**Background**
We make small household appliances and sell washable cleaning cloths. Customers in flats with hard floors want the daily dust wiped up without effort. We need a small robot that dry-mops a room by itself, at a price well below that of robots that map the room. It should bring repeat sales of mops.

**Goals**
- Start it with one press. It roams a furnished room and leaves walls and furniture by itself.
- Wipe a strip at least 180 mm wide, at 0.2 m/s or more.
- Run for 2 hours on a charge, drawing 1.6 W.
- Cross floor strips up to 3 mm high, or back off them.
- Switch off when it is stuck.
- The mop comes off without tools for washing.

**Constraints**
- Volume: 50,000 a year.
- Cost: 12 US dollars ex works, without the adapter.
- Height for travel under furniture: 80 mm at most. Plan size over the mop: 300 mm square at most.
- Skirting and furniture legs must meet cloth first, with at least 10 mm of it beyond the hard housing at floor level.
- Mass: 700 g at most. It is lifted with one hand, and the grip must bear a pull of 24 N.
- It charges from our stock adapter: 7.5 V, 0.3 A, right-angle plug 5.5 x 2.1 mm with a 9.5 mm barrel. An adapter of reversed polarity, or one of up to 19 V, must do no harm.
- Lint and hair are everywhere and must stay out of the moving parts.
- The battery can be changed with an ordinary screwdriver.
- We have moulding presses from 30 to 400 t, a toolroom, stamping, wire forming, turning, a sewing room and electronics assembly. Our regular suppliers cover castings, extrusions, rubber, sintered and headed parts, motors and cells.

---

**What the floor and the price ask for**

The robot weighs about 5.4 N (550 g). That weight has two jobs: pressing cloth on the floor and giving the wheels grip. I assume friction of 0.7 for a soft tyre and 0.4 for the cloth. There are two driving cases. Mopping needs little force for two hours. At a wall the wheels slip, and the drive must still do something useful. At 12 dollars there is little room for sensors.

**One motor that steers by slipping**

The usual layout has a motor for each wheel and bump switches all round. It would fit in 300 mm, but it doubles the motors, gear trains and motor switches. The bumper would also have to work through a thick mop. I leave it out for cost, though neither is costed yet.

I use one motor and a pair of wheels on a turret that can turn without end. A vertical shaft on the turret's axis drives the axle through a crown gear. The shaft always tries to turn the turret too. While the robot rolls, the tyres hold the turret straight. At a wall they slip, the turret swings, and the robot leaves on a new heading. No wire crosses the swivel.

**Sharing the weight between tyre and cloth**

Wheels fixed to the base would be simpler. But once the 2 mm sole packs down, they would carry the whole weight and the cloth none. So the whole drive slides vertically, 4 mm down and 2 mm up, under two springs.

Each spring has 10 coils of 0.6 mm wire at 9.5 mm mean diameter: 70,000 x 0.6⁴ / (8 x 9.5³ x 10) = 0.13 N/mm. Compressed from 24.5 to 13 mm, it gives 1.5 N. With the drive's own 1 N, the tyres carry 4 N. The mop keeps 1.4 N at 550 g, or 1.9 N at 605 g. Grip is then 0.7 x 4 = 2.8 N, against at most 0.4 x 1.9 = 0.8 N of drag. At full drop the tyres still carry 3 N.

**Making sure that the turret swings**

The tyres have a radius of 16 mm and the last gear stage is 18:11. For a tyre push F, the shaft therefore turns the turret with F x 16 / 1.64 = 9.8F. If 70% of the load lies on one tyre, the unequal pushes at 20 mm from the middle resist with 0.4F x 20 = 8F. The turret still turns, with 1.8 x 2.8 = 5 mN m in hand for friction.

That margin rules out a plain collar. The push acts 32 mm below the collar, so 2.8 N makes 90 N mm of tilt. Over a length of 5 mm that is a pair of 18 N forces, and at 0.15 friction on a 5 mm radius they take 27 mN m, all that the shaft gives. A 6800 ball bearing leaves about 2.5 mN m, half the margin. Both rings are pressed, so that the turret can't cock against its well.

The push then tries to roll the drive over. Two greased sleeves guide it on posts 90 mm apart and reach down to 8.5 mm above the floor, with 0.2 mm of play all round.

**Gears and motor under a low ceiling**

Spur stages of 10:46 and 10:54, then 11:18 at the crown gear, make 40.6:1. At 6,000 rpm the wheels turn at 148 rpm: π x 32 x 148 / 60 = 248 mm/s.

Mopping takes about 8 mN m at the drive shaft, where the motor is good for 16 continuously. Slipping takes up to 31 mN m with the drive pushed up to its stop, against 71 at stall. That is an overload, so the controller cuts the motor after ten seconds of slip.

The motor stands on the gearbox cover at 48.3 mm. With a 25 mm can, a 2 mm capacitor, 2 mm of rise and a 2 mm panel, the top would come to 79.3 mm before any clearance. A flat can, 24.4 across and 12.3 long, brings it down to 68 mm.

Acetal gears run against nylon ones. The shafts are headed steel with shoulders, so that each gear on them is pressed to a stop. The crown gear runs in a closed case inside the turret and the spur gears in a closed gearbox, against lint. The gearbox roof overlaps the well with a skirt.

**Housing and handle**

A rounded-square ABS shell, 210 mm across, stands on a ribbed base. A deck under the shell's opening carries the panel, the frame and the charging jack. The handle is the front half of the frame and folds flush, so it adds no height. O-rings on its pins hold it where it is left.

A lift of 24 N puts 12 N on each 4.3 mm pin: 12 x 2.6 / 7.8 mm³ = 4 MPa at the root. Even tripled by the sharp corner, that is 12 MPa against some 40 at yield. From the panel the load passes through four screws into the deck, which presses up against the shell's bosses and lip.

**Cloth all round**

The pile reaches 14 mm beyond the base before its loose tufts begin, so furniture meets cloth. An elastic draws the mop in above the base's rim. Hook tape holds the sole flat, with a full ring round the drive opening, because the robot runs in every direction. The opening is hemmed to keep pile from the wheels.

**Power and leads**

Two hours at 1.6 W take 3.2 Wh. Three NiMH AAA cells of 0.8 Ah hold 2.9 Wh, and four hold 3.84 Wh. A lithium cell would be lighter but needs protection and a controlled charger. The four cells charge through simple parts on the one board.

The jack has its own resettable fuse and series diode, and the charger locks out above 9.7 V. Three two-wire leads with plugs join battery, motor and jack to the board. Only the motor's lead flexes, over the 6 mm of suspension travel.

**Making 50,000 a year**

This volume pays for hardened moulds, so one moulding can hold many features: bearings, bosses, wire forks and stops. The largest, the base, covers 414 cm²: at 0.5 t/cm² it takes 207 t, inside the 400 t press. Draft is mostly 1°, and less on guides. The handle parts through its pins, so that they need no slides. Gates hide under the mop, behind the frame or inside. Only the bearing's seat and the turret's neck need tight bands, about ±0.06 and ±0.05 mm. Mop cloth, hook tape and foam are die-cut.

**Putting it together and opening it**

The bearing goes into the gearbox and the turret's neck into the bearing. Shaft and output gear follow, and the gear keeps the turret captive. Then come axle, cap, compound gear and the cover with its motor. The drive drops over the base's posts, and washer-head screws hold the springs. The top is built on its deck, turned over for its screws, button and board, plugged in and closed with four screws from below. To change the battery, pull off the mop, undo those four screws and unplug the pack.

**Verdicts on the brief**

- Height: met, 68 mm with the handle folded.
- Plan size: met, at most 2 x (39 + 81.4 + 12.7) = 266 mm over the longest tufts.
- Strip: met, 217 mm of sole and 241 mm with the dense pile.
- Cloth beyond the housing: met, 14 mm.
- Speed: met, 0.25 m/s.
- Mass: met, 550 g planned. It may come out near 605 g, still inside 700.
- Running time: met by calculation, 3.84 / 1.6 = 2.4 h with a new pack, and 2 h until it has faded to 83%. The 1.6 W is to be tested.
- One-press start: button and switch are drawn; the controller's software isn't in the model yet, and must be written and tested.
- Stock adapter: the jack takes its 9.5 mm barrel, and the charger is to draw at most 0.15 of its 0.3 A; the charger's circuit isn't in the model yet, and must be drawn and tested.
- Mop removal: met, only elastic and hook tape hold it.
- Battery change: met, four cross-head screws and a plug.
- Lift of 24 N: the pins hold by calculation; the handle's arms, panel, screws, deck, shell and base are to be tested.
- Switching off when stuck: missed with the tyres off the floor; at a stall or with slipping tyres, to be tested.
- Leaving walls, 3 mm strips, wrong adapters and lint: to be tested.
- Cost: not costed; parts, moulding and assembly must be before release. One motor, no bump switches and simple charging serve it.
- Safety at open stairs, which the brief doesn't name: missed.

These points stay open. The model has no drop sensor, so open stairs need a barrier, and if that is forgotten the robot can fall on someone below. Before release it must sense the edge and stop by itself, which adds to the cost and is to be tested. A switch on the sliding drive would come too late: the wheels stand in the middle, close to the centre of mass, so the robot tips as they drop. The floor has to be watched further out, on every side and through the sole. It remains to work out where the sensors sit, how they tell a drop from a dark floor or lint, and how far the robot slides on after the motor is cut. Where the cloth grips as hard as the tyres, the robot can stick on a strip, and the springs need tuning on a prototype. From rest, a square 3 mm edge asks for √(16² - 13²) / 13 = 0.72 of friction, above my 0.7: the turret must swing the robot off it, or the tyres must grow. With the tyres off the floor the motor runs light, which the controller doesn't take for stuck; it must cut out on that too. Charging at about 70 mA takes 800 x 1.4 / 70 = 16 h. Narrow gaps are the only seals.

design.py (build123d, millimetres) builds the pieces and their assembly, and ends with product, the parts list, where each made piece names the folder of its shop programs. Its other words: bodies: what moves as one, the first standing still; joins: how the copies of a body hold; joints: a tree, each at 0 in the pose drawn; after: joints that move first; holds_by: the pair that keeps a setting, or hand, or load; loose: taken away before the rest moves; lifted: off the floor for this move; stops: copies that meet at the end of a range; couples: gears, screws, belts and cables; rolls: how it runs on the floor; springs: their two ends; cables: drawn only; order: each copy with the way it comes from, and how far; show: about six seconds of the product at work; along: threaded on before the wire is fixed; yearly: how many are made in a year; spec: the ratings, loads, sizes and flows of such a product; drives: what moves each axis; tolerances: datums, sizes and fits that matter, by piece. Part 1 of 2:

FILE: design.py
"""Floor mopping robot: a rounded-square housing in a microfibre mop, driven by one motor through a sprung, swivelling two-wheel turret."""

import random
from math import acos, atan2, cos, degrees, dist, hypot, pi, radians, sin, tan

from build123d import *

# The housing's pieces have their origin on the floor, under the middle; their heights count from there.

DRAFT = 1
SHUT_OFF = 3  # where the halves of a mould slide on each other
WALL = 1.8
RIB = 1.2
INSIDE_R = 0.5

# Screws: thread-forming 2.6 x 8, but for the motor's two
SCREW_D, SCREW_L, PILOT_D, CLEAR_D, BOSS_D = 2.6, 8, 2.1, 2.9, 5.5
WASHER_D, WASHER_T = 12, 0.8  # the heads that seat the springs

# Shell: the corners of opening, shoulder, base and mop share their centres, CORE from the middle
TOP = 68
CORE = 39
OPENING_R, SHELL_R, SHELL_WALL = 24.5, 66, 2.2
CROWN_R, FLANK_R = 49, 30
CROWN_SLOPE, FLANK_SLOPE, SKIRT_SLOPE = 6, 60, 88
SKIRT_Z, SHELL_GATE_W = 24, 14
LIP_Z = 66.7  # underside of the lip that overlies the deck
CHANNEL_W, CHANNEL_Z, CHANNEL_R, CHANNEL_LEAN, CHANNEL_RISE = 27, 52.5, 4, 5, 6
OPENING = CORE + OPENING_R

# Panel, frame and handle
GAP = 0.3
PANEL_HALF, PANEL_R, PANEL_WALL = 49.5, 7, 2
FRAME_T, FRAME_WALL, FRAME_EDGE = 7, 1.6, 0.6
PIVOT_Y, PIVOT_Z = -3.5, TOP - FRAME_T / 2
PIN_D, PIN_L, EYE_D = 4.3, 2.6, 4.5
STUB_D, STUB_L, O_RING_BORE, O_RING_CORD = 2.1, 2, 2, 1.5  # an O-ring on each pin's end rubs in the eye and keeps the handle where it is left
EYE_X = PANEL_HALF + GAP - PIN_L - STUB_L - 0.3
NOTCH_W, NOTCH_H, NOTCH_DEPTH, NOTCH_R = 22, 5, 6, 3
NIB_X, NIB_R, NIB_H, NIB_PROUD = 28, 0.7, 2.5, 0.25  # two ribs on the grip steady the folded handle in its recess
HANDLE_RAISED, HANDLE_UPRIGHT = 22, 92
HANDLE_SIDE, HANDLE_ROOF = 2.8, 2.2
ARM_X = (OPENING + PANEL_HALF) / 2
TAIL_L, TAIL_W, TAIL_UP, TAIL_DOWN, TAIL_WALL = 12, 9, 1.3, 5.5, 2.2  # each arm runs on under the frame, and stops the upright handle in the deck
PANEL_GATE_X, PANEL_GATE_W = -20, 8
BUTTON_Y, BUTTON_D, RING_D, BUTTON_TRAVEL = 33.5, 11, 14.4, 0.3
RING_FLANGE_D, RING_STEP_Z, RING_PLAY = 18, 64.8, 0.25
BUTTON_LIFT = 0.5  # play over the button's flange, so that the switch is never held down
SOUND_Y, SOUND_D, SOUND_PITCH = -11, 2, 4
PANEL_UNDER = TOP - PANEL_WALL

# Deck
DECK_Z = TOP - FRAME_T - GAP
DECK_RIM = 1.5
DECK_WINDOW, DECK_WINDOW_R = 88, 16
SEAT_Z, SEAT_D = 57.5, 6.1  # wells that take the bosses of shell, panel and frame
JACK_Z, JACK_W, JACK_H, JACK_L, JACK_NOSE_D = 60.5, 9, 9.5, 14, 8  # DC jack 5.5 x 2.1
JACK_Y = WALL + 0.1 - PANEL_HALF
PLUG_Y, PLUG_TOP = -61, 79

# Base
SOLE_T = 2
BASE_Z = SOLE_T  # the base stands on the mop's sole
FLOOR_Z = BASE_Z + 2
RIM_R, RIM_Z, RIM_WALL = 67.4, 26, 2.4
TUBE_Z, RIB_H = 50, 9
PATCH_W, PATCH_L, PATCH_R, PATCH_X = 12, 60, 4, 92
HOOK_RING_BORE, HOOK_RING_D = 100, 124
HOOK_T, HOOK_RECESS = 1, 0.5  # what stands out of the recess sinks into the sole's loops
PACK_X, PACK_T, PACK_L, PACK_H, CRADLE_H = -54, 11, 46, 42.5, 18  # four IEC HR03 cells in a sleeve
PAD_W, PAD_L, PAD_T, PAD_R = PACK_T - 1, PACK_L - 2, 2, 1
PACK_Z = FLOOR_Z + 0.7 * PAD_T

# Gears, greased: 10:46 and 10:54 of module 0.5, and 11:18 of module 1 in the turret, make 40.6:1
MODULE, CROWN_MODULE, PRESSURE, SHIFT, BACKLASH = 0.5, 1, radians(20), 0.3, 0.05
PINION_TEETH, COMPOUND_TEETH, COMPOUND_PINION_TEETH, OUTPUT_TEETH, TURRET_PINION_TEETH, CROWN_TEETH = 10, 46, 10, 54, 11, 18
GEAR_W, PINION_W, GEAR_WEB, HUB_WALL, PINION_END, PINION_COLLAR = 3, 4, 1.5, 1.4, 1.2, 0.8
SHAFT_D, JOURNAL_D, AXLE_D, CROWN_SEAT_D, RUN_PLAY = 2, 3.5, 3, 4, 0.15
PRESS, DOWEL_PRESS = 0.02, 0.05  # knurls carry the torque, so that the hubs are stretched by 1% at most
PRESS_D, RUN_D, HUB_D, AXLE_HUB_D = SHAFT_D - PRESS, SHAFT_D + RUN_PLAY, SHAFT_D + 2 * HUB_WALL, AXLE_D + 2 * HUB_WALL
COMPOUND_X = MODULE * (COMPOUND_PINION_TEETH + OUTPUT_TEETH) / 2
MOTOR_X = COMPOUND_X + MODULE * (PINION_TEETH + COMPOUND_TEETH) / 2
CROWN_IN, CROWN_OUT, CROWN_TIP_X, CROWN_ROOT_X = 8.8, 10.3, 5, 7.2
CROWN_SEAT_X, CROWN_SEAT_L = 6, 6

# Turret and wheels
TYRE_D, TYRE_W, TRACK, WHEEL_D, BEAD, TREADS = 32, 7, 40, 27, 0.6, 24
KEYS, KEY_R, WHEEL_END, WHEEL_GAP = 6, 0.8, 1.5, 0.7
AXLE_Z, AXLE_L = TYRE_D / 2, TRACK + TYRE_W - 2 * WHEEL_END
TURRET_D, TURRET_WALL, TURRET_TOP, TURRET_BOTTOM = 62, 1.6, 29, 3.5
CASE_X, CASE_Y, JOURNAL_L, CAP_RELIEF = 15, 12.8, 2.2, 0.15
END_PLAY = 0.25  # of the crown gear between the turret's walls; its teeth have room for 0.4
SPIGOT = 1.5
NECK_D, NECK_BORE, NECK_TOP = 10, 5.6, 37.9
BEARING_D, BEARING_W, BEARING_PRESS, BEARING_Z = 19, 5, 0.08, TURRET_TOP + 0.8  # ball bearing 6800: at a wall, a plain collar would bind under the tyres' push
SEAT_BAND, NECK_BAND = [-0.075, 0.05], [-0.05, 0.05]  # under and over the size as drawn: both of the bearing's rings stay tight

# Gearbox and motor
ROOF_D, ROOF_UNDER, COLLAR_D, COLLAR_BORE, COLLAR_TOP = 73, 33.5, BEARING_D + 2 * WALL + 0.4, 14, 37
ROOF_Z = ROOF_UNDER + WALL
BOX_L, BOX_R, BOX_WALL, BOX_TOP = 24, 15, 1.6, 46.5
OUTPUT_Z = NECK_TOP + 0.1
COMPOUND_Z = OUTPUT_Z - 0.5
MOTOR_Z = BOX_TOP + WALL
MOTOR_D, MOTOR_L, MOTOR_PILOT_D, MOTOR_HOLES, MOTOR_SHAFT_L = 24.4, 12.3, 6.2, 16, 7  # can motor, size 300
SHAFT_L, DOWEL_L, DOWEL_PAD = 25, 12, 1.3
DOWEL_Z = MOTOR_Z - 1.7 - DOWEL_L
SHAFT_Z = TURRET_TOP - TURRET_WALL - 0.3 - PINION_W
MOTOR_PINION_Z = MOTOR_Z - MOTOR_SHAFT_L - PINION_END

# Suspension: the whole drive slides on two posts of the base. Two springs of 1.5 N and its own 1 N put 4 N on the tyres, and 3 at
# full drop; the other 1.8 N press the mop on the floor, and the mop bears the battery's unbalance
DROP, RISE = 4, 2
WELL_D, WELL_Z = 64, ROOF_UNDER - DROP  # the drive of the lifted robot rests on the well's rim
POST_X, POST_Y = -3, 45  # off the axis against the motor's weight, which also lets the drive fit one way only
PEDESTAL_D, PEDESTAL_Z, SLEEVE_WALL, EAR_W, GUIDE_DRAFT = 9.6, WELL_Z - 0.5, 1.6, 15, 0.7
SLEEVE_Z = FLOOR_Z + DROP + 0.5  # the greased sleeves take the push close to the floor, so that it can't roll the drive onto one tyre
GUIDE_PLAY = 0.2  # all round: the drive can lean by half a degree, and so stands on both tyres under a warped base
SPRING_D, SPRING_WIRE, SPRING_COILS, SPRING_FREE, SPRING_FITTED = 10.1, 0.6, 10, 24.5, 13
POST_TOP = ROOF_Z + SPRING_FITTED

# Board
BOARD_W, BOARD_L, BOARD_T, BOARD_X, BOARD_Y, BOARD_Z, BOARD_NOTCH_R = 50, 70, 1.6, -7, 9, 55.5, 14
BOARD_R, BOARD_HOLE_D, PEG_HOLE_D = 3, 3.2, 1.8
BOARD_TOP = BOARD_Z + BOARD_T
SWITCH_H, LED_Y, PEG_Y, PEG_D = 5, BUTTON_Y - 8.2, BUTTON_Y + 8.2, 1.4
SOCKET_H, MATED_H, PIN_PITCH = 6, 8, 2  # JST PH
SOCKETS = {"battery": (-26, 29), "motor": (2, 21), "jack": (-24, -12)}
PIN_1_SIDE = {"battery": 1, "motor": -1, "jack": 1}  # along x; each socket is turned to suit, so that the red wire is pin 1 of every plug

# Mop
BAND_R, BAND_T, BAND_TOP, BINDING_R, BINDING_T, BINDING_H, SEAM = RIM_R, 2, 33, 65, 3, 5, 0.4
DRIVE_HOLE_D, HEM_W = 98, 3
PILE_R = BAND_R + BAND_T
PILE_DEPTH, TUFT_L, TUFT_PITCH, TUFT_ROWS, TUFT_D, TUFT_TIP_D, TUFT_SUNK = 12, 9.5, 4.8, 8, 4, 2, 2

# Screw places
mirrored = lambda x, y: [(sx * x, sy * y) for sx in (1, -1) for sy in (1, -1)]
polar = lambda r, angle: (r * cos(radians(angle)), r * sin(radians(angle)))
HOUSING_SCREWS = mirrored(68, 68)
DECK_SCREWS = mirrored(70.5, 28)
PANEL_SCREWS = mirrored(42.8, 42.8)
FRAME_SCREWS = [(ARM_X, 19), (-ARM_X, 19), (0, ARM_X)]
BOARD_SCREWS = [(BOARD_X + x, BOARD_Y + y) for x, y in mirrored(20, 30)]
POSTS = [(POST_X, POST_Y), (POST_X, -POST_Y)]
COVER_SCREWS = [(-21, 0), (BOX_L, 21), (BOX_L, -21)]
TURRET_SCREWS = [(0, 21), (0, -21)]
MOTOR_SCREWS = [(MOTOR_X, MOTOR_HOLES / 2), (MOTOR_X, -MOTOR_HOLES / 2)]
CLIPS = {"battery": (-36, 56, FLOOR_Z + 13), "motor": (13, 28.5, ROOF_Z + 4)}

STANDING = (Align.CENTER, Align.CENTER, Align.MIN)
HANGING = (Align.CENTER, Align.CENTER, Align.MAX)


# ---- Shared features

def level(z):
    return Plane.XY.offset(z)


def lean(height, angle=DRAFT):
    return abs(height) * tan(radians(angle))


def turned(*outline):
    """A body of revolution about z, from its corners (radius, z)."""
    with BuildPart() as body:
        with BuildSketch(Plane.XZ):
            Polygon(*outline, align=None)
        revolve(axis=Axis.Z)
    return body.part


def square(half, corner, z=0):
    with BuildSketch(level(z)) as outline:
        RectangleRounded(2 * half, 2 * half, corner)
    return outline.sketch


def rim(r, z):
    """The outline that runs round the corners' centres at radius r."""
    return square(CORE + r, r, z)


def boss(mouth, root, depth):
    """A screw boss from its mouth to its root, with a pilot hole and a lead-in."""
    way = 1 if root > mouth else -1
    r, pilot, floor = BOSS_D / 2, PILOT_D / 2 + 0.02, mouth + way * depth
    return turned((pilot + 0.3, mouth), (r - 0.3, mouth), (r, mouth + way * 0.3), (r + lean(root - mouth, 0.7), root), (0, root),
                  (0, floor), (pilot - lean(depth, 0.6), floor), (pilot, mouth + way * 0.6))


def wire_clip(foot, wire_z):
    """A fork that holds a pair of wires which run along x."""
    with BuildPart() as clip:
        with BuildSketch(level(foot)):
            Rectangle(1.7, 7.6)
        extrude(amount=wire_z + 3 - foot, taper=DRAFT)
        with BuildSketch(Plane.YZ):
            Polygon((-1.6, wire_z - 1), (1.6, wire_z - 1), (1.8, wire_z + 4), (-1.8, wire_z + 4), align=None)
        extrude(amount=2, both=True, mode=Mode.SUBTRACT)
    return clip.part


# ---- Shell

def dome(inset=0):
    """The shell's outer body, or the same set in by inset."""
    slope = radians(CROWN_SLOPE)
    with BuildSketch(Plane.XZ) as section:
        with BuildLine():
            start = (OPENING_R - inset * sin(slope), TOP - inset * cos(slope))
            crown = JernArc(start, (cos(slope), -sin(slope)), CROWN_R - inset, CROWN_SLOPE - FLANK_SLOPE)
            flank = JernArc(crown @ 1, crown % 1, FLANK_R - inset, FLANK_SLOPE - SKIRT_SLOPE)
            Polyline(flank @ 1, (SHELL_R - inset, SKIRT_Z), (0, SKIRT_Z), (0, start[1]), start)
        make_face()
    with BuildPart() as quarter:
        revolve(section.sketch, Axis.Z, 90)
        extrude(section.sketch, 2 * CORE, dir=(0, -1, 0))
    with BuildPart() as body:
        with Locations((0, 0, SKIRT_Z)):
            Box(2 * CORE, 2 * CORE, start[1] - SKIRT_Z, align=STANDING)
        with PolarLocations(0, 4):
            add(Pos(CORE, CORE) * quarter.part)
    return body.part


def channel_section(grow, y):
    """The section of the plug's channel at y, grown by a wall."""
    floor, top = CHANNEL_Z - grow, TOP + 8
    half = lambda z: CHANNEL_W / 2 + grow + (z - TOP) * tan(radians(CHANNEL_LEAN))
    with BuildSketch(Plane.XZ.offset(-y)) as section:
        Polygon((-half(floor), floor), (half(floor), floor), (half(top), top), (-half(top), top), align=None)
        fillet(section.vertices().group_by(Axis.Y)[0], CHANNEL_R + grow)
    return section.sketch


def channel(grow=0):
    """The channel rises from the deck's pocket and runs out in the shoulder."""
    with BuildPart() as way:
        extrude(channel_section(grow, 1 - OPENING), 50, dir=(0, -cos(radians(CHANNEL_RISE)), sin(radians(CHANNEL_RISE))))
    return way.part


def opening(grow=0):
    """The opening for deck and frame, wider below."""
    depth = TOP - CHANNEL_Z + 5
    with BuildPart() as way:
        extrude(rim(OPENING_R + grow + lean(depth, SHUT_OFF), TOP - depth), depth + 1, taper=SHUT_OFF)
    return way.part


def make_shell():
    with BuildPart() as room:
        add(dome(SHELL_WALL))
        extrude(rim(OPENING_R + DECK_RIM + 0.25, LIP_Z), -2)  # rebate that centres the deck
        add(channel(SHELL_WALL), mode=Mode.SUBTRACT)
        with Locations(*HOUSING_SCREWS):
            add(boss(TUBE_Z, TOP, 9.5), mode=Mode.SUBTRACT)
        with Locations(*DECK_SCREWS):
            add(boss(SEAT_Z, TOP, 7.2), mode=Mode.SUBTRACT)
    with BuildPart() as shell:
        add(dome())
        add(room.part, mode=Mode.SUBTRACT)
        add(channel(), mode=Mode.SUBTRACT)
        add(opening(), mode=Mode.SUBTRACT)
    return shell.part


# ---- Deck, panel, frame and handle

def pocket(grow=0, front=-OPENING - 3):
    """The plug's pocket in the deck, below the handle's recess."""
    with BuildPart() as way:
        extrude(channel_section(grow, -CORE), -CORE - front, dir=(0, -1, 0))
        split(bisect_by=Plane((0, grow - PANEL_HALF, DECK_Z), z_dir=(0, -1, lean(1))))
    return way.part


def jack_tub(grow=0):
    """The jack's seat behind the pocket."""
    floor = JACK_Z - JACK_H / 2 - grow
    with BuildPart() as tub:
        with BuildSketch(level(floor)):
            with Locations((0, JACK_Y + JACK_L / 2 + 0.1)):
                Rectangle(JACK_W + 0.2 + 2 * grow, JACK_L + 0.2 + 2 * grow)
        extrude(amount=DECK_Z - floor, taper=-DRAFT)
    return tub.part


def seat_well(grow=0):
    r, floor = SEAT_D / 2 + grow, SEAT_Z - grow * WALL / 1.5
    return turned((0, floor), (r, floor), (r + lean(DECK_Z - floor, 2), DECK_Z), (0, DECK_Z))


def tail_tub(grow=0):
    """The tub in which a tail of the handle swings. Its front wall is the stop; the floor of the left one holds the battery down."""
    angle, floor = radians(HANDLE_UPRIGHT), PACK_Z + PACK_H + 1.6
    front, back = PIVOT_Y + TAIL_L * cos(angle) - TAIL_DOWN * sin(angle), PIVOT_Y + hypot(TAIL_L, TAIL_DOWN) + 0.6
    with BuildPart() as tub:
        with BuildSketch(level(floor - grow * 1.6 / WALL)):
            with Locations((0, (front + back) / 2)):
                RectangleRounded(TAIL_W + 1 + 2 * grow, back - front + 2 * grow, INSIDE_R + grow)
        extrude(amount=DECK_Z - floor + grow * 1.6 / WALL, taper=-DRAFT)
    return tub.part


def make_deck():
    seats = DECK_SCREWS + PANEL_SCREWS + FRAME_SCREWS
    with BuildPart() as beyond:  # where the shell's channel takes over
        add(pocket(SHELL_WALL + 0.25, -OPENING - 10))
        add(split(opening(-0.15), level(DECK_Z), Keep.BOTTOM, mode=Mode.PRIVATE), mode=Mode.SUBTRACT)
    with BuildPart() as deck:
        with BuildSketch(level(DECK_Z)):
            RectangleRounded(2 * (OPENING + DECK_RIM), 2 * (OPENING + DECK_RIM), OPENING_R + DECK_RIM)
            with Locations(*[(x - 3 * x / abs(x), y) for x, y in DECK_SCREWS]):  # ears
                SlotCenterToCenter(6, 11)
            RectangleRounded(DECK_WINDOW, DECK_WINDOW, DECK_WINDOW_R, mode=Mode.SUBTRACT)
        extrude(amount=-WALL)
        with BuildSketch(level(DECK_Z)):
            add(rim(OPENING_R + DECK_RIM, 0))
            add(rim(OPENING_R - 0.1, 0), mode=Mode.SUBTRACT)
        extrude(amount=LIP_Z - 0.15 - DECK_Z, taper=DRAFT)
        add(split(pocket(WALL), level(DECK_Z), Keep.BOTTOM, mode=Mode.PRIVATE))
        add(jack_tub(1.5))
        with Locations((ARM_X, 0), (-ARM_X, 0)):
            add(tail_tub(WALL))
            add(tail_tub(), mode=Mode.SUBTRACT)
        with Locations(*seats):
            add(seat_well(1.5))
            add(seat_well(), mode=Mode.SUBTRACT)
            Cylinder(CLEAR_D / 2, DECK_Z, align=STANDING, mode=Mode.SUBTRACT)
        add(pocket(), mode=Mode.SUBTRACT)
        add(jack_tub(), mode=Mode.SUBTRACT)
        add(beyond.part, mode=Mode.SUBTRACT)
        with BuildSketch(Plane.XZ.offset(-JACK_Y)):  # saddle for the jack's nose
            with Locations((0, JACK_Z + 2)):
                SlotCenterToCenter(4, JACK_NOSE_D + 0.3, rotation=90)
        extrude(amount=WALL + 0.5, both=True, mode=Mode.SUBTRACT)
        with Locations((0, JACK_Y + JACK_L - 3.5, 0)):  # window for its tags
            Box(7.4, 4.4, DECK_Z, align=STANDING, mode=Mode.SUBTRACT)
        with BuildSketch(level(DECK_Z)):  # saddles under the handle's pins
            with Locations(*[(side * (PANEL_HALF + EYE_X - 0.1) / 2, PIVOT_Y) for side in (1, -1)]):
                Rectangle(PANEL_HALF - 0.3 - EYE_X - 0.2, PIN_D - 0.2)
        extrude(amount=PIVOT_Z - 1.2 - DECK_Z)
        with Locations(Location((0, PIVOT_Y, PIVOT_Z), (0, 90, 0))):
            Cylinder(EYE_D / 2, 2 * PANEL_HALF, mode=Mode.SUBTRACT)
    return deck.part


def panel_skin():
    with BuildPart() as skin:
        extrude(square(PANEL_HALF, PANEL_R, DECK_Z), TOP - DECK_Z, taper=DRAFT)
        fillet(skin.edges().group_by(Axis.Z)[-1], FRAME_EDGE)
    return skin.part


def panel_slots():
    """The eyes for the handle's pins, open below, and the arch over the jack's nose."""
    r, splay = EYE_D / 2, lean(5, SHUT_OFF)
    with BuildPart() as slots:
        for side in (1, -1):
            with BuildSketch(Plane.YZ.offset(side * EYE_X)):
                with Locations((PIVOT_Y, PIVOT_Z)):
                    Circle(r)
                    Polygon((-r, 0), (-r - splay, -5), (r + splay, -5), (r, 0), align=None)
            extrude(amount=side * (PANEL_HALF + 2 - EYE_X))
        with BuildSketch(Plane.XZ.offset(-JACK_Y)):
            with Locations((0, JACK_Z)):
                Circle(JACK_NOSE_D / 2 + 0.15)
        extrude(amount=2 * WALL, both=True)
    return slots.part


def make_panel():
    with BuildPart() as panel:
        add(panel_skin())
        extrude(square(PANEL_HALF - WALL, PANEL_R - WALL, DECK_Z), PANEL_UNDER - DECK_Z, taper=DRAFT, mode=Mode.SUBTRACT)
        with Locations(*PANEL_SCREWS):
            add(boss(SEAT_Z, PANEL_UNDER + 0.5, PANEL_UNDER - SEAT_Z))
        with Locations(*BOARD_SCREWS):
            add(boss(BOARD_TOP, PANEL_UNDER + 0.5, PANEL_UNDER - BOARD_TOP))
        with BuildSketch(level(PANEL_UNDER)):  # housings for the handle's pins
            with Locations(*[(side * (EYE_X + PANEL_HALF - 2.2) / 2, PIVOT_Y) for side in (1, -1)]):
                Rectangle(PANEL_HALF - EYE_X + 0.4, EYE_D + 2.8)
        extrude(amount=DECK_Z - PANEL_UNDER, taper=DRAFT)
        add(panel_slots(), mode=Mode.SUBTRACT)
        with BuildSketch(level(PANEL_UNDER)):  # ribs that hold the jack down
            with Locations(*[(0, JACK_Y + y) for y in (3, JACK_L - 3)]):
                Rectangle(JACK_W - 1, RIB)
        extrude(amount=JACK_Z + JACK_H / 2 + 0.1 - PANEL_UNDER)
        with Locations((0, SOUND_Y)):  # duct over the sounder
            add(turned((6.2, PANEL_UNDER), (7.4, PANEL_UNDER), (7.3, PANEL_UNDER - 5), (6.3, PANEL_UNDER - 5)))
        with BuildSketch(level(TOP)):
            with Locations((0, BUTTON_Y)):
                Circle(RING_D / 2 + 0.1)
            with Locations((0, SOUND_Y)):
                Circle(SOUND_D / 2)
                with PolarLocations(SOUND_PITCH, 4):
                    Circle(SOUND_D / 2)
        extrude(amount=-PANEL_WALL, mode=Mode.SUBTRACT)
    return panel.part


def frame_half(inset, end, side, bottom, top, middle=0):
    """Half of the ring between panel and shell, on one side of y = end, with draft all round."""
    outer, inner = OPENING - GAP - inset, PANEL_HALF + GAP + inset
    with BuildPart() as half:
        with BuildSketch(level(bottom)):
            with Locations((0, middle)):
                RectangleRounded(2 * outer, 2 * outer, outer - CORE)
                RectangleRounded(2 * inner, 2 * inner, PANEL_R + GAP + inset, mode=Mode.SUBTRACT)
        extrude(amount=top - bottom, taper=DRAFT)
        split(bisect_by=Plane((0, end, bottom), z_dir=(0, side, -lean(1, SHUT_OFF))))
    return half.part


FRAME_END = PIVOT_Y + FRAME_T / 2 + 0.2


def frame_skin():
    with BuildPart() as skin:
        add(frame_half(0, FRAME_END, 1, DECK_Z, TOP))
        fillet(skin.edges().group_by(Axis.Z)[-1], FRAME_EDGE)
    return skin.part


def make_frame():
    with BuildPart() as hollow:  # cored from below, and open at the ends for the handle's tails
        add(frame_half(FRAME_WALL, FRAME_END - 2, 1, DECK_Z, TOP - WALL))
        fillet(hollow.edges().group_by(Axis.Z)[-1], INSIDE_R)
    with BuildPart() as frame:
        add(frame_skin())
        add(hollow.part, mode=Mode.SUBTRACT)
        with Locations(*FRAME_SCREWS):
            add(boss(SEAT_Z, TOP - WALL + 0.5, TOP - WALL - SEAT_Z))
        with BuildSketch(level(DECK_Z)):  # gap for the stub of the panel's gate
            with Locations((PANEL_GATE_X, PANEL_HALF + 1)):
                Rectangle(PANEL_GATE_W + 3, 3 * FRAME_WALL)
        extrude(amount=2, taper=SHUT_OFF, mode=Mode.SUBTRACT)
    return frame.part


def handle_skin():
    """Folded, with its pivot on the x axis."""
    with BuildPart() as skin:
        add(frame_half(0, FRAME_T - 1, -1, 0, FRAME_T / 2, -PIVOT_Y))
        fillet(skin.edges().group_by(Axis.Z)[-1], FRAME_EDGE)
        mirror(about=Plane.XY)
        with BuildSketch(Plane.YZ):  # round knuckles
            Rectangle(2 * FRAME_T, 2 * FRAME_T, align=(Align.MIN, Align.CENTER))
            Circle(FRAME_T / 2, mode=Mode.SUBTRACT)
        extrude(amount=OPENING, both=True, mode=Mode.SUBTRACT)
        for depth in (TAIL_UP, -TAIL_DOWN):
            with BuildSketch():
                with Locations((ARM_X, TAIL_L / 2), (-ARM_X, TAIL_L / 2)):
                    Rectangle(TAIL_W, TAIL_L)
            extrude(amount=depth, taper=DRAFT)
    return skin.part


def make_handle():
    under, front, end = -FRAME_T / 2, GAP - OPENING - PIVOT_Y, PIN_L + STUB_L
    with BuildPart() as hollow:  # cored from below
        add(frame_half(HANDLE_SIDE, -10, -1, under, FRAME_T / 2 - HANDLE_ROOF, -PIVOT_Y))
        with BuildSketch(level(under + FRAME_T)):
            with Locations((0, front)):
                RectangleRounded(NOTCH_W + 2 * HANDLE_SIDE, 2 * (NOTCH_DEPTH + HANDLE_SIDE), 2)
        extrude(amount=-FRAME_T, taper=DRAFT, mode=Mode.SUBTRACT)
        fillet(hollow.edges().group_by(Axis.Z)[-1], INSIDE_R)
        for start, stop, roof in ((-12, 1.2, FRAME_T / 2 - HANDLE_ROOF), (-2, TAIL_L - TAIL_WALL, TAIL_UP - WALL)):  # through knuckle and tail
            with BuildSketch(level(-TAIL_DOWN)):
                with Locations((ARM_X, (start + stop) / 2), (-ARM_X, (start + stop) / 2)):
                    Rectangle(TAIL_W - 2 * TAIL_WALL, stop - start)
            extrude(amount=roof + TAIL_DOWN, taper=DRAFT)
    with BuildPart() as notch:
        with BuildSketch(Plane.XZ.offset(-front)):
            half = NOTCH_W / 2
            Polygon((-half - 0.1, under - 1), (half + 0.1, under - 1), (half - 0.5, under + NOTCH_H), (0.5 - half, under + NOTCH_H), align=None)
            fillet(vertices().group_by(Axis.Y)[-1], NOTCH_R)
        extrude(amount=NOTCH_DEPTH, both=True)
        split(bisect_by=Plane((0, front + NOTCH_DEPTH, under - 1), z_dir=(0, cos(radians(DRAFT)), sin(radians(DRAFT)))), keep=Keep.BOTTOM)
    with BuildPart() as handle:
        add(handle_skin())
        add(hollow.part, mode=Mode.SUBTRACT)
        add(notch.part, mode=Mode.SUBTRACT)
        with Locations(*[(side * NIB_X, front + NIB_R - NIB_PROUD) for side in (1, -1)]):
            add(turned((0, -0.8), (NIB_R - 0.3, -0.8), (NIB_R, 0), (NIB_R - 0.1, NIB_H - 0.3), (NIB_R - 0.3, NIB_H), (0, NIB_H)))
        for side in (1, -1):
            with Locations(Location((side * (PANEL_HALF + GAP), 0, 0), (0, -side * 90, 0))):
                add(turned((0, -0.5), (PIN_D / 2, -0.5), (PIN_D / 2, PIN_L), (STUB_D / 2, PIN_L), (STUB_D / 2, end - 0.3), (STUB_D / 2 - 0.3, end), (0, end)))
    return handle.part


def make_button():
    """The origin is the middle of its face."""
    r, step, stem = BUTTON_D / 2, RING_STEP_Z - BUTTON_LIFT - TOP, BOARD_TOP + SWITCH_H - TOP
    with BuildPart() as button:
        with BuildSketch(Plane.XZ) as section:
            Polygon((0, 0), (r - 0.06, 0), (r, step), (r + 1.5, step), (r + 1.5, step - 1.2), (r - 1.2, step - 1.2), (r - 1.3, -1.5),
                    (1.1, -1.5), (1, stem), (0, stem), align=None)
            fillet(section.vertices().group_by(Axis.Y)[-1].sort_by(Axis.X)[-1], 0.4)
        revolve(axis=Axis.Z)
    return button.part


RING_FOOT = BOARD_TOP - TOP


def light_ring_skin():
    r, flange, shoulder = RING_D / 2, RING_FLANGE_D / 2, -PANEL_WALL - RING_PLAY
    return turned((0, 0), (r - 0.2, 0), (r, -0.3), (r, shoulder), (flange - 0.15, shoulder), (flange, RING_FOOT), (0, RING_FOOT))


def make_light_ring():
    """The origin is the middle of its face. The skirt stands over the LED and leads its light up."""
    r, skirt, step, foot = BUTTON_D / 2 + 0.2, RING_FLANGE_D / 2 - 1.5, RING_STEP_Z - TOP, RING_FOOT
    with BuildPart() as ring:
        add(light_ring_skin())
        add(turned((0, 0), (r, 0), (r + 0.06, step), (skirt - 0.12, step), (skirt, foot), (0, foot)), mode=Mode.SUBTRACT)
        with Locations((0, LED_Y - BUTTON_Y, foot)):
            Box(4.4, 4, 1.4, align=STANDING, mode=Mode.SUBTRACT)
        with Locations((0, PEG_Y - BUTTON_Y, foot)):  # peg that clocks it in the board
            Cylinder(PEG_D / 2, BOARD_T, align=HANGING)
    return ring.part


# ---- Base

def screw_tube(inset=0):
    """The sunk seat of a housing screw."""
    r = 4.7 - inset
    return turned((0, BASE_Z), (r + lean(TUBE_Z - BASE_Z), BASE_Z), (r, TUBE_Z - inset * WALL / 1.7), (0, TUBE_Z - inset * WALL / 1.7))


def pedestal(inset=0):
    """The hollow foot of a guide post."""
    r = PEDESTAL_D / 2 - inset
    return turned((0, BASE_Z), (r + lean(PEDESTAL_Z - BASE_Z, GUIDE_DRAFT), BASE_Z), (r, PEDESTAL_Z - inset), (0, PEDESTAL_Z - inset))


def post_core(grow=0):
    """The hollow that runs on from a pedestal, up to the floor of the screw's hole."""
    top = POST_TOP - SCREW_L - 2.4 + grow
    return turned((0, PEDESTAL_Z - 2), (1.5 + grow, PEDESTAL_Z - 2), (1.3 + grow, top), (0, top))


def well(grow=0):
    r = WELL_D / 2 + grow
    return turned((0, BASE_Z), (r + lean(WELL_Z - BASE_Z), BASE_Z), (r, WELL_Z), (0, WELL_Z))


def tray(inset, floor):
    with BuildPart() as body:
        extrude(rim(RIM_R - inset, RIM_Z), floor - RIM_Z, taper=DRAFT)
        fillet(body.edges().group_by(Axis.Z)[0], 3.5 - inset)
    return body.part


def make_base():
    with BuildPart() as base:
        add(tray(0, BASE_Z))
        add(tray(RIM_WALL, FLOOR_Z), mode=Mode.SUBTRACT)
        extrude(rim(SHELL_R + 0.2, SKIRT_Z - 0.3), 3, taper=-5, mode=Mode.SUBTRACT)  # rebate that leads the shell's skirt in
        with Locations((0, CORE + RIM_R, SKIRT_Z - 0.3)):  # gap in the lip for the stub of the shell's gate
            Box(SHELL_GATE_W + 4, 2 * RIM_WALL, 3, align=STANDING, mode=Mode.SUBTRACT)
        with BuildSketch(level(FLOOR_Z - 0.5)):
            for angle in (0, 45, 90, 135, 225, 270, 315):
                end = RIM_R - RIM_WALL / 2 - 0.3 + CORE * (hypot(1, 1) if angle % 90 else 1)
                start = POST_Y + EAR_W / 2 + 1 if angle % 180 == 90 else WELL_D / 2  # clear of the drive's sleeves
                with Locations(polar((start + end) / 2, angle)):
                    Rectangle(end - start, RIB + 0.1, rotation=angle)
        extrude(amount=RIB_H + 0.5, taper=0.6)
        add(well(2))
        with Locations(*HOUSING_SCREWS):
            add(screw_tube())
            add(screw_tube(1.7), mode=Mode.SUBTRACT)
            Cylinder(CLEAR_D / 2 + 0.2, TUBE_Z, align=STANDING, mode=Mode.SUBTRACT)
        with Locations(*POSTS):
            add(pedestal())
            add(boss(POST_TOP, PEDESTAL_Z - 0.5, SCREW_L + 1))
            add(pedestal(1.7), mode=Mode.SUBTRACT)
            add(post_core(), mode=Mode.SUBTRACT)
        add(well(), mode=Mode.SUBTRACT)
        with BuildSketch(level(BASE_Z)):  # recesses for the hook tape
            Circle(HOOK_RING_D / 2 + 0.5)
            Circle(HOOK_RING_BORE / 2 - 0.5, mode=Mode.SUBTRACT)
            with PolarLocations(PATCH_X, 4):
                RectangleRounded(PATCH_W + 1, PATCH_L + 1, PATCH_R + 0.5)
        extrude(amount=HOOK_RECESS, mode=Mode.SUBTRACT)
        with BuildSketch(level(FLOOR_Z)):  # battery cradle
            with Locations((PACK_X, 0)):
                RectangleRounded(PACK_T + 3.8, PACK_L + 3.8, 2.5)
                RectangleRounded(PACK_T + 0.4, PACK_L + 0.4, 0.8, mode=Mode.SUBTRACT)
        extrude(amount=CRADLE_H, taper=0.6)
        x, y, z = CLIPS["battery"]
        with Locations((x, y)):
            add(wire_clip(FLOOR_Z, z))
    return base.part


def make_hook_patch():
    """It holds the sole flat under a side of the base."""
    with BuildPart() as patch:
        with BuildSketch():
            RectangleRounded(PATCH_W, PATCH_L, PATCH_R)
        extrude(amount=HOOK_T)
    return patch.part


def make_hook_ring():
    """It holds the edge of the sole's opening all round, since the robot runs every way."""
    with BuildPart() as ring:
        with BuildSketch():
            Circle(HOOK_RING_D / 2)
            Circle(HOOK_RING_BORE / 2, mode=Mode.SUBTRACT)
        extrude(amount=HOOK_T)
    return ring.part


def make_battery_pad():
    with BuildPart() as pad:
        with BuildSketch():
            RectangleRounded(PAD_W, PAD_L, PAD_R)
        extrude(amount=PAD_T)
    return pad.part


# ---- Gearbox

def case_outline(r, z):
    with BuildSketch(level(z)) as outline:
        with Locations((BOX_L / 2, 0)):
            SlotCenterToCenter(BOX_L, 2 * r)
    return outline.sketch


def guide_bore(grow=0):
    """It runs on a post's pedestal below and on its boss above."""
    top = POST_TOP - RISE
    foot = lambda z: PEDESTAL_D / 2 + GUIDE_PLAY + grow + lean(PEDESTAL_Z - SLEEVE_Z, GUIDE_DRAFT) - lean(z - SLEEVE_Z, GUIDE_DRAFT)
    neck = lambda z: BOSS_D / 2 + GUIDE_PLAY + grow + lean(POST_TOP - z, GUIDE_DRAFT)
    return turned((0, SLEEVE_Z), (foot(SLEEVE_Z) + 0.4, SLEEVE_Z), (foot(SLEEVE_Z + 0.4), SLEEVE_Z + 0.4), (foot(ROOF_UNDER), ROOF_UNDER),
                  (neck(ROOF_UNDER) + 0.5, ROOF_UNDER), (neck(ROOF_UNDER + 0.5), ROOF_UNDER + 0.5), (neck(top), top), (0, top))


def guide():
    """The sleeve under an ear, and the tube above it that centres the spring and stops the rising drive at the screw's head."""
    sleeve, tube, top = PEDESTAL_D / 2 + GUIDE_PLAY + SLEEVE_WALL, SPRING_D / 2 - SPRING_WIRE - 0.15, POST_TOP - RISE
    return turned((0, SLEEVE_Z), (sleeve, SLEEVE_Z), (sleeve + lean(ROOF_UNDER - SLEEVE_Z, GUIDE_DRAFT), ROOF_UNDER), (tube, ROOF_UNDER), (tube, ROOF_Z),
                  (tube - lean(top - ROOF_Z, GUIDE_DRAFT), top), (0, top))


def make_gearbox():
    """The lower half: it roofs the well, its skirt laps the well's wall over the whole travel, and its collar holds the turret's bearing."""
    collar, seat, foot, shoulder = COLLAR_D / 2, (BEARING_D - BEARING_PRESS) / 2, BEARING_Z + 0.2, BEARING_Z + BEARING_W
    skirt, hem = ROOF_D / 2, WELL_Z - RISE - 1
    with BuildPart() as box:
        with BuildSketch(level(ROOF_UNDER)):
            Circle(ROOF_D / 2)
            add(case_outline(BOX_R + BOX_WALL + 0.4, 0))
            for x, y in POSTS:
                SlotCenterPoint((0.85 * x, 0.85 * y), (x, y), EAR_W)
        extrude(amount=WALL)
        add(turned((skirt - 1.5, ROOF_UNDER), (skirt, ROOF_UNDER), (skirt - 0.12, hem), (skirt - 1.38, hem)))
        with Locations(*POSTS):
            add(guide())
            add(guide_bore(), mode=Mode.SUBTRACT)
        with BuildSketch(level(ROOF_Z)):
            add(case_outline(BOX_R + BOX_WALL + 0.15, 0))
            add(case_outline(BOX_R - 0.15, 0), mode=Mode.SUBTRACT)
        extrude(amount=BOX_TOP - ROOF_Z, taper=0.6)
        with BuildSketch(level(ROOF_Z)):  # ribs that tie the bosses to the case
            for x, y in COVER_SCREWS:
                with Locations((x, 0.825 * y) if y else (0.825 * x, 0)):
                    Rectangle(3, RIB + 0.2, rotation=90 if y else 0)
        extrude(amount=BOX_TOP - ROOF_Z - 3, taper=0.6)
        with Locations(*COVER_SCREWS):
            add(boss(BOX_TOP, ROOF_Z - 0.5, BOX_TOP - ROOF_Z))
        add(turned((0, foot), (collar - 0.1, foot), (collar, ROOF_UNDER), (collar, ROOF_Z), (collar - 0.1, COLLAR_TOP), (0, COLLAR_TOP)))
        add(turned((0, foot), (seat + 0.4, foot), (seat, foot + 0.4), (seat, shoulder), (seat - 1, shoulder), (seat - 1.1, shoulder + 0.5),
                   (COLLAR_BORE / 2 + 0.1, shoulder + 0.5), (COLLAR_BORE / 2, COLLAR_TOP), (0, COLLAR_TOP)), mode=Mode.SUBTRACT)
        with Locations((COMPOUND_X, 0)):  # post for the compound gear's dowel
            post, r = COMPOUND_Z - 0.1, (SHAFT_D - DOWEL_PRESS) / 2
            add(turned((0, ROOF_Z), (2.4, ROOF_Z), (2.3, post), (0, post)))
            add(turned((0, post), (r + 0.3, post), (r, post - 0.3), (r, DOWEL_Z), (0, DOWEL_Z)), mode=Mode.SUBTRACT)
        x, y, z = CLIPS["motor"]
        with Locations((x, y)):
            add(wire_clip(ROOF_Z, z))
    return box.part


def make_spring():
    return turned((SPRING_D / 2 - SPRING_WIRE, 0), (SPRING_D / 2, 0), (SPRING_D / 2, SPRING_FITTED), (SPRING_D / 2 - SPRING_WIRE, SPRING_FITTED))


def blind_bore(mouth, floor, d=RUN_D):
    r, lead_in = d / 2, 0.3 if floor > mouth else -0.3
    return turned((0, mouth), (r + 0.3, mouth), (r, mouth + lead_in), (r, floor), (0, floor))


def make_gearbox_cover():
    with BuildPart() as cover:
        with BuildSketch(level(BOX_TOP)):
            add(case_outline(BOX_R + BOX_WALL, 0))
            for x, y in COVER_SCREWS:
                SlotCenterPoint((x, 0.85 * y) if y else (0.85 * x, 0), (x, y), 7)
            with Locations(*COVER_SCREWS):
                Circle(CLEAR_D / 2, mode=Mode.SUBTRACT)
            with Locations((MOTOR_X, 0)):
                Circle(MOTOR_PILOT_D / 2 + 0.05, mode=Mode.SUBTRACT)
            with Locations(*MOTOR_SCREWS):
                Circle(1.2, mode=Mode.SUBTRACT)
        extrude(amount=WALL)
        with BuildSketch(level(BOX_TOP)):  # lip that sets it on the case
            add(case_outline(BOX_R - 0.1, 0))
            add(case_outline(BOX_R - 1.4, 0), mode=Mode.SUBTRACT)
        extrude(amount=-SPIGOT, taper=4)
        add(turned((0, MOTOR_Z), (2.6, MOTOR_Z), (2.5, MOTOR_Z + 2), (0, MOTOR_Z + 2)))  # blind upper bearing of the drive shaft
        add(blind_bore(BOX_TOP, MOTOR_Z + 0.7), mode=Mode.SUBTRACT)
        with Locations((COMPOUND_X, 0)):  # blind seat of the dowel
            add(turned((0, BOX_TOP), (2.4, BOX_TOP), (2.3, BOX_TOP - DOWEL_PAD), (0, BOX_TOP - DOWEL_PAD)))
            add(blind_bore(BOX_TOP - DOWEL_PAD, MOTOR_Z - 0.9), mode=Mode.SUBTRACT)
    return cover.part


# ---- Gears and shafts

def involute(angle):
    return tan(angle) - angle


def gear_outline(teeth, z=0, turn=0, module=MODULE):
    """Involute teeth, one of them at the angle turn. Pinions are shifted out and wheels in."""
    shift, addendum = (SHIFT, 0.95) if teeth < 17 else (-SHIFT, 1)
    pitch = module * teeth / 2
    base, tip, root = pitch * cos(PRESSURE), pitch + module * (addendum + shift), pitch - module * (1.25 - shift)
    thickness = module * (pi / 2 + 2 * shift * tan(PRESSURE)) - BACKLASH
    half = lambda r: degrees(thickness / (2 * pitch) + involute(PRESSURE) - involute(acos(min(base / r, 1))))
    start = max(base, root)
    with BuildSketch(level(z)) as outline:
        with BuildLine():
            for middle in (turn + 360 * k / teeth for k in range(teeth)):
                for side in (-1, 1):
                    ThreePointArc(*[polar(r, middle + side * half(r)) for r in (start, (2 * start + tip) / 3, tip)])
                    if root < start:
                        Line(polar(root, middle + side * half(root)), polar(start, middle + side * half(start)))
                Line(polar(tip, middle - half(tip)), polar(tip, middle + half(tip)))
                Line(polar(root, middle + half(root)), polar(root, middle + 360 / teeth - half(root)))
        make_face()
    return outline.sketch


def bore(d, bottom, top):
    """A bore with a lead-in at each end."""
    r = d / 2
    return turned((0, bottom), (r + 0.3, bottom), (r, bottom + 0.3), (r, top - 0.3), (r + 0.3, top), (0, top))


def gear_hollow(teeth, top):
    """The ring that is cored out between a wheel's hub and its rim."""
    outer, floor = MODULE * teeth / 2 - 2.2, top - GEAR_W + GEAR_WEB
    return turned((HUB_D / 2, top), (HUB_D / 2 + 0.3, floor), (outer - 0.3, floor), (outer, top))


def hub(bottom, top):
    return turned((0, bottom), (HUB_D / 2, bottom), (HUB_D / 2 - lean(top - bottom), top), (0, top))


MOTOR_PINION_W = COMPOUND_Z + PINION_W + GEAR_W + 0.5 - MOTOR_PINION_Z


def make_pinion():
    """Its closed end stops on the shaft and takes the gate, so that it has no weld line; a plain collar binds the mouth."""
    with BuildPart() as pinion:
        extrude(gear_outline(PINION_TEETH), MOTOR_PINION_W)
        with Locations((0, 0, MOTOR_PINION_W)):
            Cylinder(MODULE * (PINION_TEETH + 3) / 2, PINION_COLLAR, align=STANDING)
        add(blind_bore(MOTOR_PINION_W + PINION_COLLAR, PINION_END, PRESS_D), mode=Mode.SUBTRACT)
    return pinion.part


def make_turret_pinion():
    with BuildPart() as pinion:
        extrude(gear_outline(TURRET_PINION_TEETH, module=CROWN_MODULE), PINION_W)
        add(bore(PRESS_D, 0, PINION_W), mode=Mode.SUBTRACT)
    return pinion.part


COMPOUND_HUB = BOX_TOP - DOWEL_PAD - 0.3 - COMPOUND_Z


def make_compound_gear():
    face, top = PINION_W + GEAR_W, COMPOUND_HUB
    with BuildPart() as gear:
        extrude(gear_outline(COMPOUND_PINION_TEETH, 0, 180 / COMPOUND_PINION_TEETH), PINION_W)
        extrude(gear_outline(COMPOUND_TEETH, PINION_W), GEAR_W)
        add(gear_hollow(COMPOUND_TEETH, face), mode=Mode.SUBTRACT)
        add(hub(face, top))
        add(bore(RUN_D, 0, top), mode=Mode.SUBTRACT)
    return gear.part


OUTPUT_HUB = BOX_TOP - 0.6 - OUTPUT_Z


def make_output_gear():
    with BuildPart() as gear:
        extrude(gear_outline(OUTPUT_TEETH), GEAR_W)
        add(gear_hollow(OUTPUT_TEETH, GEAR_W), mode=Mode.SUBTRACT)
        add(hub(GEAR_W, OUTPUT_HUB))
        add(bore(PRESS_D, 0, OUTPUT_HUB), mode=Mode.SUBTRACT)
    return gear.part


CROWN_HUB = CASE_X - JOURNAL_L - 0.05 - CROWN_ROOT_X
CROWN_SLEEVE = 2 * (CASE_X - JOURNAL_L) - END_PLAY - CROWN_HUB
CROWN_STEP = CROWN_SEAT_X - CROWN_ROOT_X


def make_crown_gear():
    """The teeth stand down from z = 0. Hub and sleeve reach from wall to wall of the turret, and alone set the depth of the mesh.
    The sleeve passes clear over the wheel's knurl, and the step in the bore stops on the axle's shoulder."""
    high, r, seat, clear = CROWN_ROOT_X - CROWN_TIP_X, CROWN_SEAT_D / 2 + HUB_WALL, CROWN_SEAT_D / 2 - PRESS, AXLE_D / 2 + 0.15
    nose, tail, flare = r - lean(CROWN_HUB), r - lean(CROWN_SLEEVE, 0.6), clear + lean(CROWN_SLEEVE, 0.6)
    with BuildPart() as tooth:
        for radius, root, tip in ((CROWN_IN, 1.9, 0.6), (CROWN_OUT, 3.1, 0.3)):
            with BuildSketch(Plane.YZ.offset(radius)):
                Polygon((-root / 2, 0), (-tip / 2, -high), (tip / 2, -high), (root / 2, 0), align=None)
        loft(ruled=True)
    with BuildPart() as gear:
        Cylinder(CROWN_OUT + 0.2, GEAR_WEB, align=STANDING)
        with PolarLocations(0, CROWN_TEETH, 180 / CROWN_TEETH):
            add(tooth.part)
        add(turned((0, -CROWN_SLEEVE), (tail - 0.3, -CROWN_SLEEVE), (tail, 0.3 - CROWN_SLEEVE), (r, 0), (r, GEAR_WEB), (nose, CROWN_HUB - 0.3), (nose - 0.3, CROWN_HUB), (0, CROWN_HUB)))
        add(turned((0, -CROWN_SLEEVE), (flare, -CROWN_SLEEVE), (clear, CROWN_STEP), (seat, CROWN_STEP), (seat, CROWN_HUB - 0.3), (seat + 0.3, CROWN_HUB), (0, CROWN_HUB)),
            mode=Mode.SUBTRACT)
    return gear.part


def shaft_outline(d, length, middle_d, start, end):
    """A chamfered shaft with a thicker part from start to end, whose shoulders stop the gears."""
    r, middle = d / 2, middle_d / 2
    return [(0, 0), (r - 0.3, 0), (r, 0.3), (r, start), (middle - 0.1, start), (middle, start + 0.1), (middle, end - 0.1), (middle - 0.1, end), (r, end),
            (r, length - 0.3), (r - 0.3, length), (0, length)]


SHAFT_OUTLINE = shaft_outline(SHAFT_D, SHAFT_L, JOURNAL_D, PINION_W, OUTPUT_Z - SHAFT_Z)
AXLE_SEAT = AXLE_L / 2 + CROWN_SEAT_X
AXLE_OUTLINE = shaft_outline(AXLE_D, AXLE_L, CROWN_SEAT_D, AXLE_SEAT, AXLE_SEAT + CROWN_SEAT_L)

# Straight knurls under the gears and wheels, from and to along each shaft; drawn plain
SHAFT_KNURLS = [(0.5, PINION_W - 0.5), (OUTPUT_Z + 1 - SHAFT_Z, OUTPUT_Z + OUTPUT_HUB - 1 - SHAFT_Z)]
AXLE_KNURLS = [(0.5, TYRE_W - WHEEL_END), (AXLE_SEAT + 0.5, AXLE_SEAT + CROWN_SEAT_L - 0.5), (AXLE_L - TYRE_W + WHEEL_END, AXLE_L - 0.5)]


def make_drive_shaft():
    with BuildPart() as shaft:
        add(turned(*SHAFT_OUTLINE))
    return shaft.part


def make_axle():
    with BuildPart() as axle:
        add(turned(*AXLE_OUTLINE))
    return axle.part


# ---- Turret and wheels

def turret_shell(end, relief=0):
    """Half of the drum, from the axle's level to end, with the walls of the closed gear case and the slots for the wheels."""
    way = 1 if end > AXLE_Z else -1
    inside = end - way * TURRET_WALL
    with BuildPart() as half:
        with BuildSketch(level(AXLE_Z)):
            Circle(TURRET_D / 2)
        extrude(amount=end - AXLE_Z, taper=DRAFT)
        fillet(half.edges().sort_by(Axis.Z)[-1 if way > 0 else 0], 1.5)
        with BuildSketch(level(AXLE_Z)):
            Circle(TURRET_D / 2 - TURRET_WALL)
            RectangleRounded(2 * CASE_X, 2 * CASE_Y, 2.5, mode=Mode.SUBTRACT)
        extrude(amount=inside - AXLE_Z, taper=0.6, mode=Mode.SUBTRACT)
        with BuildSketch(level(AXLE_Z)):
            RectangleRounded(2 * (CASE_X - JOURNAL_L + relief), 2 * (CASE_Y - TURRET_WALL), 1)
        extrude(amount=inside - AXLE_Z, taper=0.6, mode=Mode.SUBTRACT)
        with BuildSketch(level(inside)):
            with Locations((TRACK / 2, 0), (-TRACK / 2, 0)):
                RectangleRounded(TYRE_W + 2, 27, 1.5)
        extrude(amount=end - inside, mode=Mode.SUBTRACT)
        with Locations(Location((0, 0, AXLE_Z), (0, 90, 0))):
            Cylinder((AXLE_D + RUN_PLAY) / 2, 2 * CASE_X + 2, mode=Mode.SUBTRACT)
    return half.part


def make_turret():
    """Its neck is pressed into the bearing; the output gear, which is wider than the gearbox's collar, keeps it captive."""
    r, seat, seat_top, inside = NECK_D / 2 - 0.1, (NECK_D + BEARING_PRESS) / 2, BEARING_Z + BEARING_W - 1, TURRET_TOP - TURRET_WALL
    with BuildPart() as turret:
        add(turret_shell(TURRET_TOP))
        add(turned((0, TURRET_TOP), (seat + 1.1, TURRET_TOP), (seat + 1, BEARING_Z), (seat, BEARING_Z), (seat, seat_top), (r + 0.04, seat_top + 1),
                   (r - 0.04, NECK_TOP - 0.4), (r - 0.4, NECK_TOP), (NECK_BORE / 2, NECK_TOP), (NECK_BORE / 2 - 0.15, inside + 3), (0, inside + 3)))
        add(bore(JOURNAL_D + RUN_PLAY, inside, inside + 3), mode=Mode.SUBTRACT)
        with Locations(*TURRET_SCREWS):
            add(boss(AXLE_Z - SPIGOT, inside + 0.5, inside - AXLE_Z + SPIGOT))
    return turret.part


CAP_SEAT_Z = AXLE_Z - SPIGOT - 0.1 - WALL


def cap_counterbore(grow=0):
    r = 2.9 + grow
    return turned((0, TURRET_BOTTOM), (r + 0.15, TURRET_BOTTOM), (r, CAP_SEAT_Z + grow), (0, CAP_SEAT_Z + grow))

def make_turret_cap():
    """The turret's two bosses enter its sockets, and set the half bearings to each other. Its walls stand back from the crown gear."""
    socket = BOSS_D / 2 + 0.1
    with BuildPart() as cap:
        add(turret_shell(TURRET_BOTTOM, CAP_RELIEF))
        with Locations(*TURRET_SCREWS):
            add(turned((0, TURRET_BOTTOM), (4.6, TURRET_BOTTOM), (4.4, AXLE_Z), (socket + 0.3, AXLE_Z), (socket, AXLE_Z - 0.3),
                       (socket, CAP_SEAT_Z + WALL), (0, CAP_SEAT_Z + WALL)))
            add(cap_counterbore(), mode=Mode.SUBTRACT)
            Cylinder(CLEAR_D / 2, AXLE_Z, align=STANDING, mode=Mode.SUBTRACT)
    return cap.part


def make_wheel():
    """Its blind bore stops on the axle's end, clear of the turret. The bead in the middle keeps the tyre on, and the keys across the rim drive it."""
    r, half, nose, web = WHEEL_D / 2, TYRE_W / 2, CASE_X + WHEEL_GAP - TRACK / 2, 0.8
    upper = [(AXLE_HUB_D / 2 + 0.1, web), (r - 1.6, web), (r - 1.5, half), (r - 0.06, half), (r, 1.2), (r + BEAD, 0.6)]
    with BuildPart() as wheel:
        add(turned((0, half), (AXLE_HUB_D / 2, half), *upper, *[(x, -z) for x, z in reversed(upper)], (AXLE_HUB_D / 2, nose), (0, nose)))
        with PolarLocations(r, KEYS, 180 / KEYS):
            Cylinder(KEY_R, TYRE_W - 2)
        add(blind_bore(nose, half - WHEEL_END, AXLE_D - PRESS), mode=Mode.SUBTRACT)
    return wheel.part


def make_tyre():
    """Drawn a little smaller than its wheel, over which it is stretched."""
    r, half, tread = WHEEL_D / 2 - 0.3, TYRE_W / 2, TYRE_D / 2
    upper = [(r + BEAD, 0.65), (r, 1.25), (r, half), (tread - 0.7, half), (tread, half - 0.7)]
    with BuildPart() as tyre:
        add(turned(*upper, *[(x, -z) for x, z in reversed(upper)]))
        with PolarLocations(r, KEYS, 180 / KEYS):
            Cylinder(KEY_R, TYRE_W, mode=Mode.SUBTRACT)
        with PolarLocations(tread, TREADS, 180 / TREADS):
            Cylinder(0.6, TYRE_W, mode=Mode.SUBTRACT)
    return tyre.part


# ---- Board

def make_control_board():
    """Its origin lies on the robot's axis. The notch clears the motor."""
    with BuildPart() as board:
        with BuildSketch():
            with Locations((BOARD_X, BOARD_Y)):
                RectangleRounded(BOARD_W, BOARD_L, BOARD_R)
            with Locations((MOTOR_X, 0)):
                Circle(BOARD_NOTCH_R, mode=Mode.SUBTRACT)
            with Locations(*BOARD_SCREWS):
                Circle(BOARD_HOLE_D / 2, mode=Mode.SUBTRACT)
            with Locations((0, PEG_Y)):
                Circle(PEG_HOLE_D / 2, mode=Mode.SUBTRACT)
        extrude(amount=BOARD_T)
    return board.part


# ---- Mop

def mop_strip(r, thickness, height, seam=SEAM):
    """A strip that runs round the housing, with its seam at the back."""
    with BuildPart() as strip:
        with BuildSketch():
            add(rim(r + thickness, 0))
            add(rim(r, 0), mode=Mode.SUBTRACT)
            if seam:
                with Locations((0, CORE + r)):
                    Rectangle(seam, 4 * thickness, mode=Mode.SUBTRACT)
        extrude(amount=height)
    return strip.part


def make_mop_sole():
    """Microfibre terry: the base presses it on the floor, and its loops catch in the hook tape."""
    with BuildPart() as sole:
        with BuildSketch():
            add(rim(PILE_R, 0))
            Circle(DRIVE_HOLE_D / 2 + HEM_W, mode=Mode.SUBTRACT)
        extrude(amount=SOLE_T)
    return sole.part


def make_sole_hem():
    """Tape, folded over the edge of the sole's opening and sewn down."""
    r = DRIVE_HOLE_D / 2
    with BuildPart() as hem:
        add(turned((r, 0), (r + HEM_W, 0), (r + HEM_W, SOLE_T), (r, SOLE_T)))
        fillet(hem.edges().filter_by(GeomType.CIRCLE).sort_by(SortBy.RADIUS)[:2], 0.4 * SOLE_T)
    return hem.part


def make_mop_band():
    return mop_strip(BAND_R, BAND_T, BAND_TOP - SOLE_T)


def make_mop_binding():
    return mop_strip(BINDING_R, BINDING_T, BINDING_H)


def make_mop_elastic():
    """It draws the hem in above the base's rim."""
    return mop_strip(SHELL_R - 0.1, BAND_R - SHELL_R + 0.1, BAND_TOP - RIM_Z, seam=0)


def pile_root():
    """The section of the pile where it is dense, and its outer curve, in (radius, z)."""
    with BuildSketch(Plane.XZ) as section:
        with BuildLine():
            curve = Spline((PILE_R + 1.5, BAND_TOP), (PILE_R + PILE_DEPTH - 3, 18), (PILE_R + PILE_DEPTH, 0.5))
            Polyline(curve @ 1, (PILE_R + PILE_DEPTH, 0), (PILE_R, 0), (PILE_R, BAND_TOP), curve @ 0)
        make_face()
    return section.sketch, curve


def tufts(curve, length, across, reach):
    """Staggered rows of tufts, each leaning its own way clear of its neighbours; across(t) is the section's plane at t along the length."""
    scatter, count, cones, strands = random.Random(TUFT_ROWS), round(length / TUFT_PITCH), [], []
    for row in range(TUFT_ROWS):
        down = (row + 0.7) / (TUFT_ROWS + 0.4)
        foot, tangent = curve @ down, curve % down
        for k in (n + row % 2 / 2 for n in range(count - row % 2)):
            place, free = across((k + 0.5) / count), min(1, k / 2, (count - 1 - k) / 2)
            for _ in range(30):
                long = reach(k / count) * scatter.uniform(0.7, 1.1) * min(1, 0.55 + 1.2 * down)
                rise = max(atan2(tangent.X, -tangent.Y) + radians(scatter.uniform(-40, 20)), atan2(TUFT_TIP_D - foot.Y, long))
                way = Vector(cos(rise), sin(rise), free * scatter.uniform(-0.6, 0.6)).normalized()
                root, tip = (place.from_local_coords(foot + way * t) for t in (-TUFT_SUNK, long))
                beads = [(tuple(root + (tip - root) * (n / 8)), (TUFT_D + (TUFT_TIP_D - TUFT_D) * n / 8) / 2) for n in range(2, 9)]
                near = [bead for strand in strands if dist(strand[3][0], beads[3][0]) < long for bead in strand]
                if all(dist(p, q) > r + s + 0.2 for p, r in beads for q, s in near):
                    strands.append(beads)
                    cones.append(Solid.make_cone(TUFT_D / 2, TUFT_TIP_D / 2, long + TUFT_SUNK, Plane(root, z_dir=tip - root)))
                    break
    return cones


def make_side_pile():
    section, curve = pile_root()
    with BuildPart() as pile:
        extrude(section, 2 * CORE, dir=(0, -1, 0))
        add(tufts(curve, 2 * CORE, lambda t: Plane.XZ.offset(2 * CORE * t), lambda t: TUFT_L + 2 * sin(pi * t)))
    return pile.part


def make_corner_pile():
    section, curve = pile_root()
    with BuildPart() as pile:
        revolve(section, Axis.Z, 90)
        add(tufts(curve, (PILE_R + PILE_DEPTH) * pi / 2, lambda t: Plane.XZ.rotated((0, 0, 90 * t)), lambda t: TUFT_L - 2 * sin(pi * t)))
    return pile.part


# ---- Bought parts

def pan_screw(d, length, head_d, head_h, tip):
    with BuildPart() as screw:
        add(turned((0, -length), (d / 2 - tip / 2, -length), (d / 2, tip - length), (d / 2, 0), (head_d / 2, 0), (head_d / 2, 0.55 * head_h), (head_d / 3, head_h), (0, head_h)))
        with BuildSketch(level(head_h)):
            Rectangle(d, d / 4)
            Rectangle(d / 4, d)
        extrude(amount=-head_h / 2, mode=Mode.SUBTRACT)
    return screw.part


def make_screw():
    return pan_screw(SCREW_D, SCREW_L, 4.9, 2.16, 2.08)


def make_spring_screw():
    with BuildPart() as screw:
        add(pan_screw(SCREW_D, SCREW_L, 4.9, 2.5, 2.08))
        Cylinder(WASHER_D / 2, WASHER_T, align=STANDING)
    return screw.part


def make_motor_screw():
    return pan_screw(2, 4, 4, 1.6, 0.3)


def make_dowel():
    return turned((0, 0), (0.8, 0), (1, 0.2), (1, DOWEL_L - 0.2), (0.8, DOWEL_L), (0, DOWEL_L))


def make_bearing_inner_ring():
    return turned((NECK_D / 2, 0), (6.45, 0), (6.45, BEARING_W), (NECK_D / 2, BEARING_W))
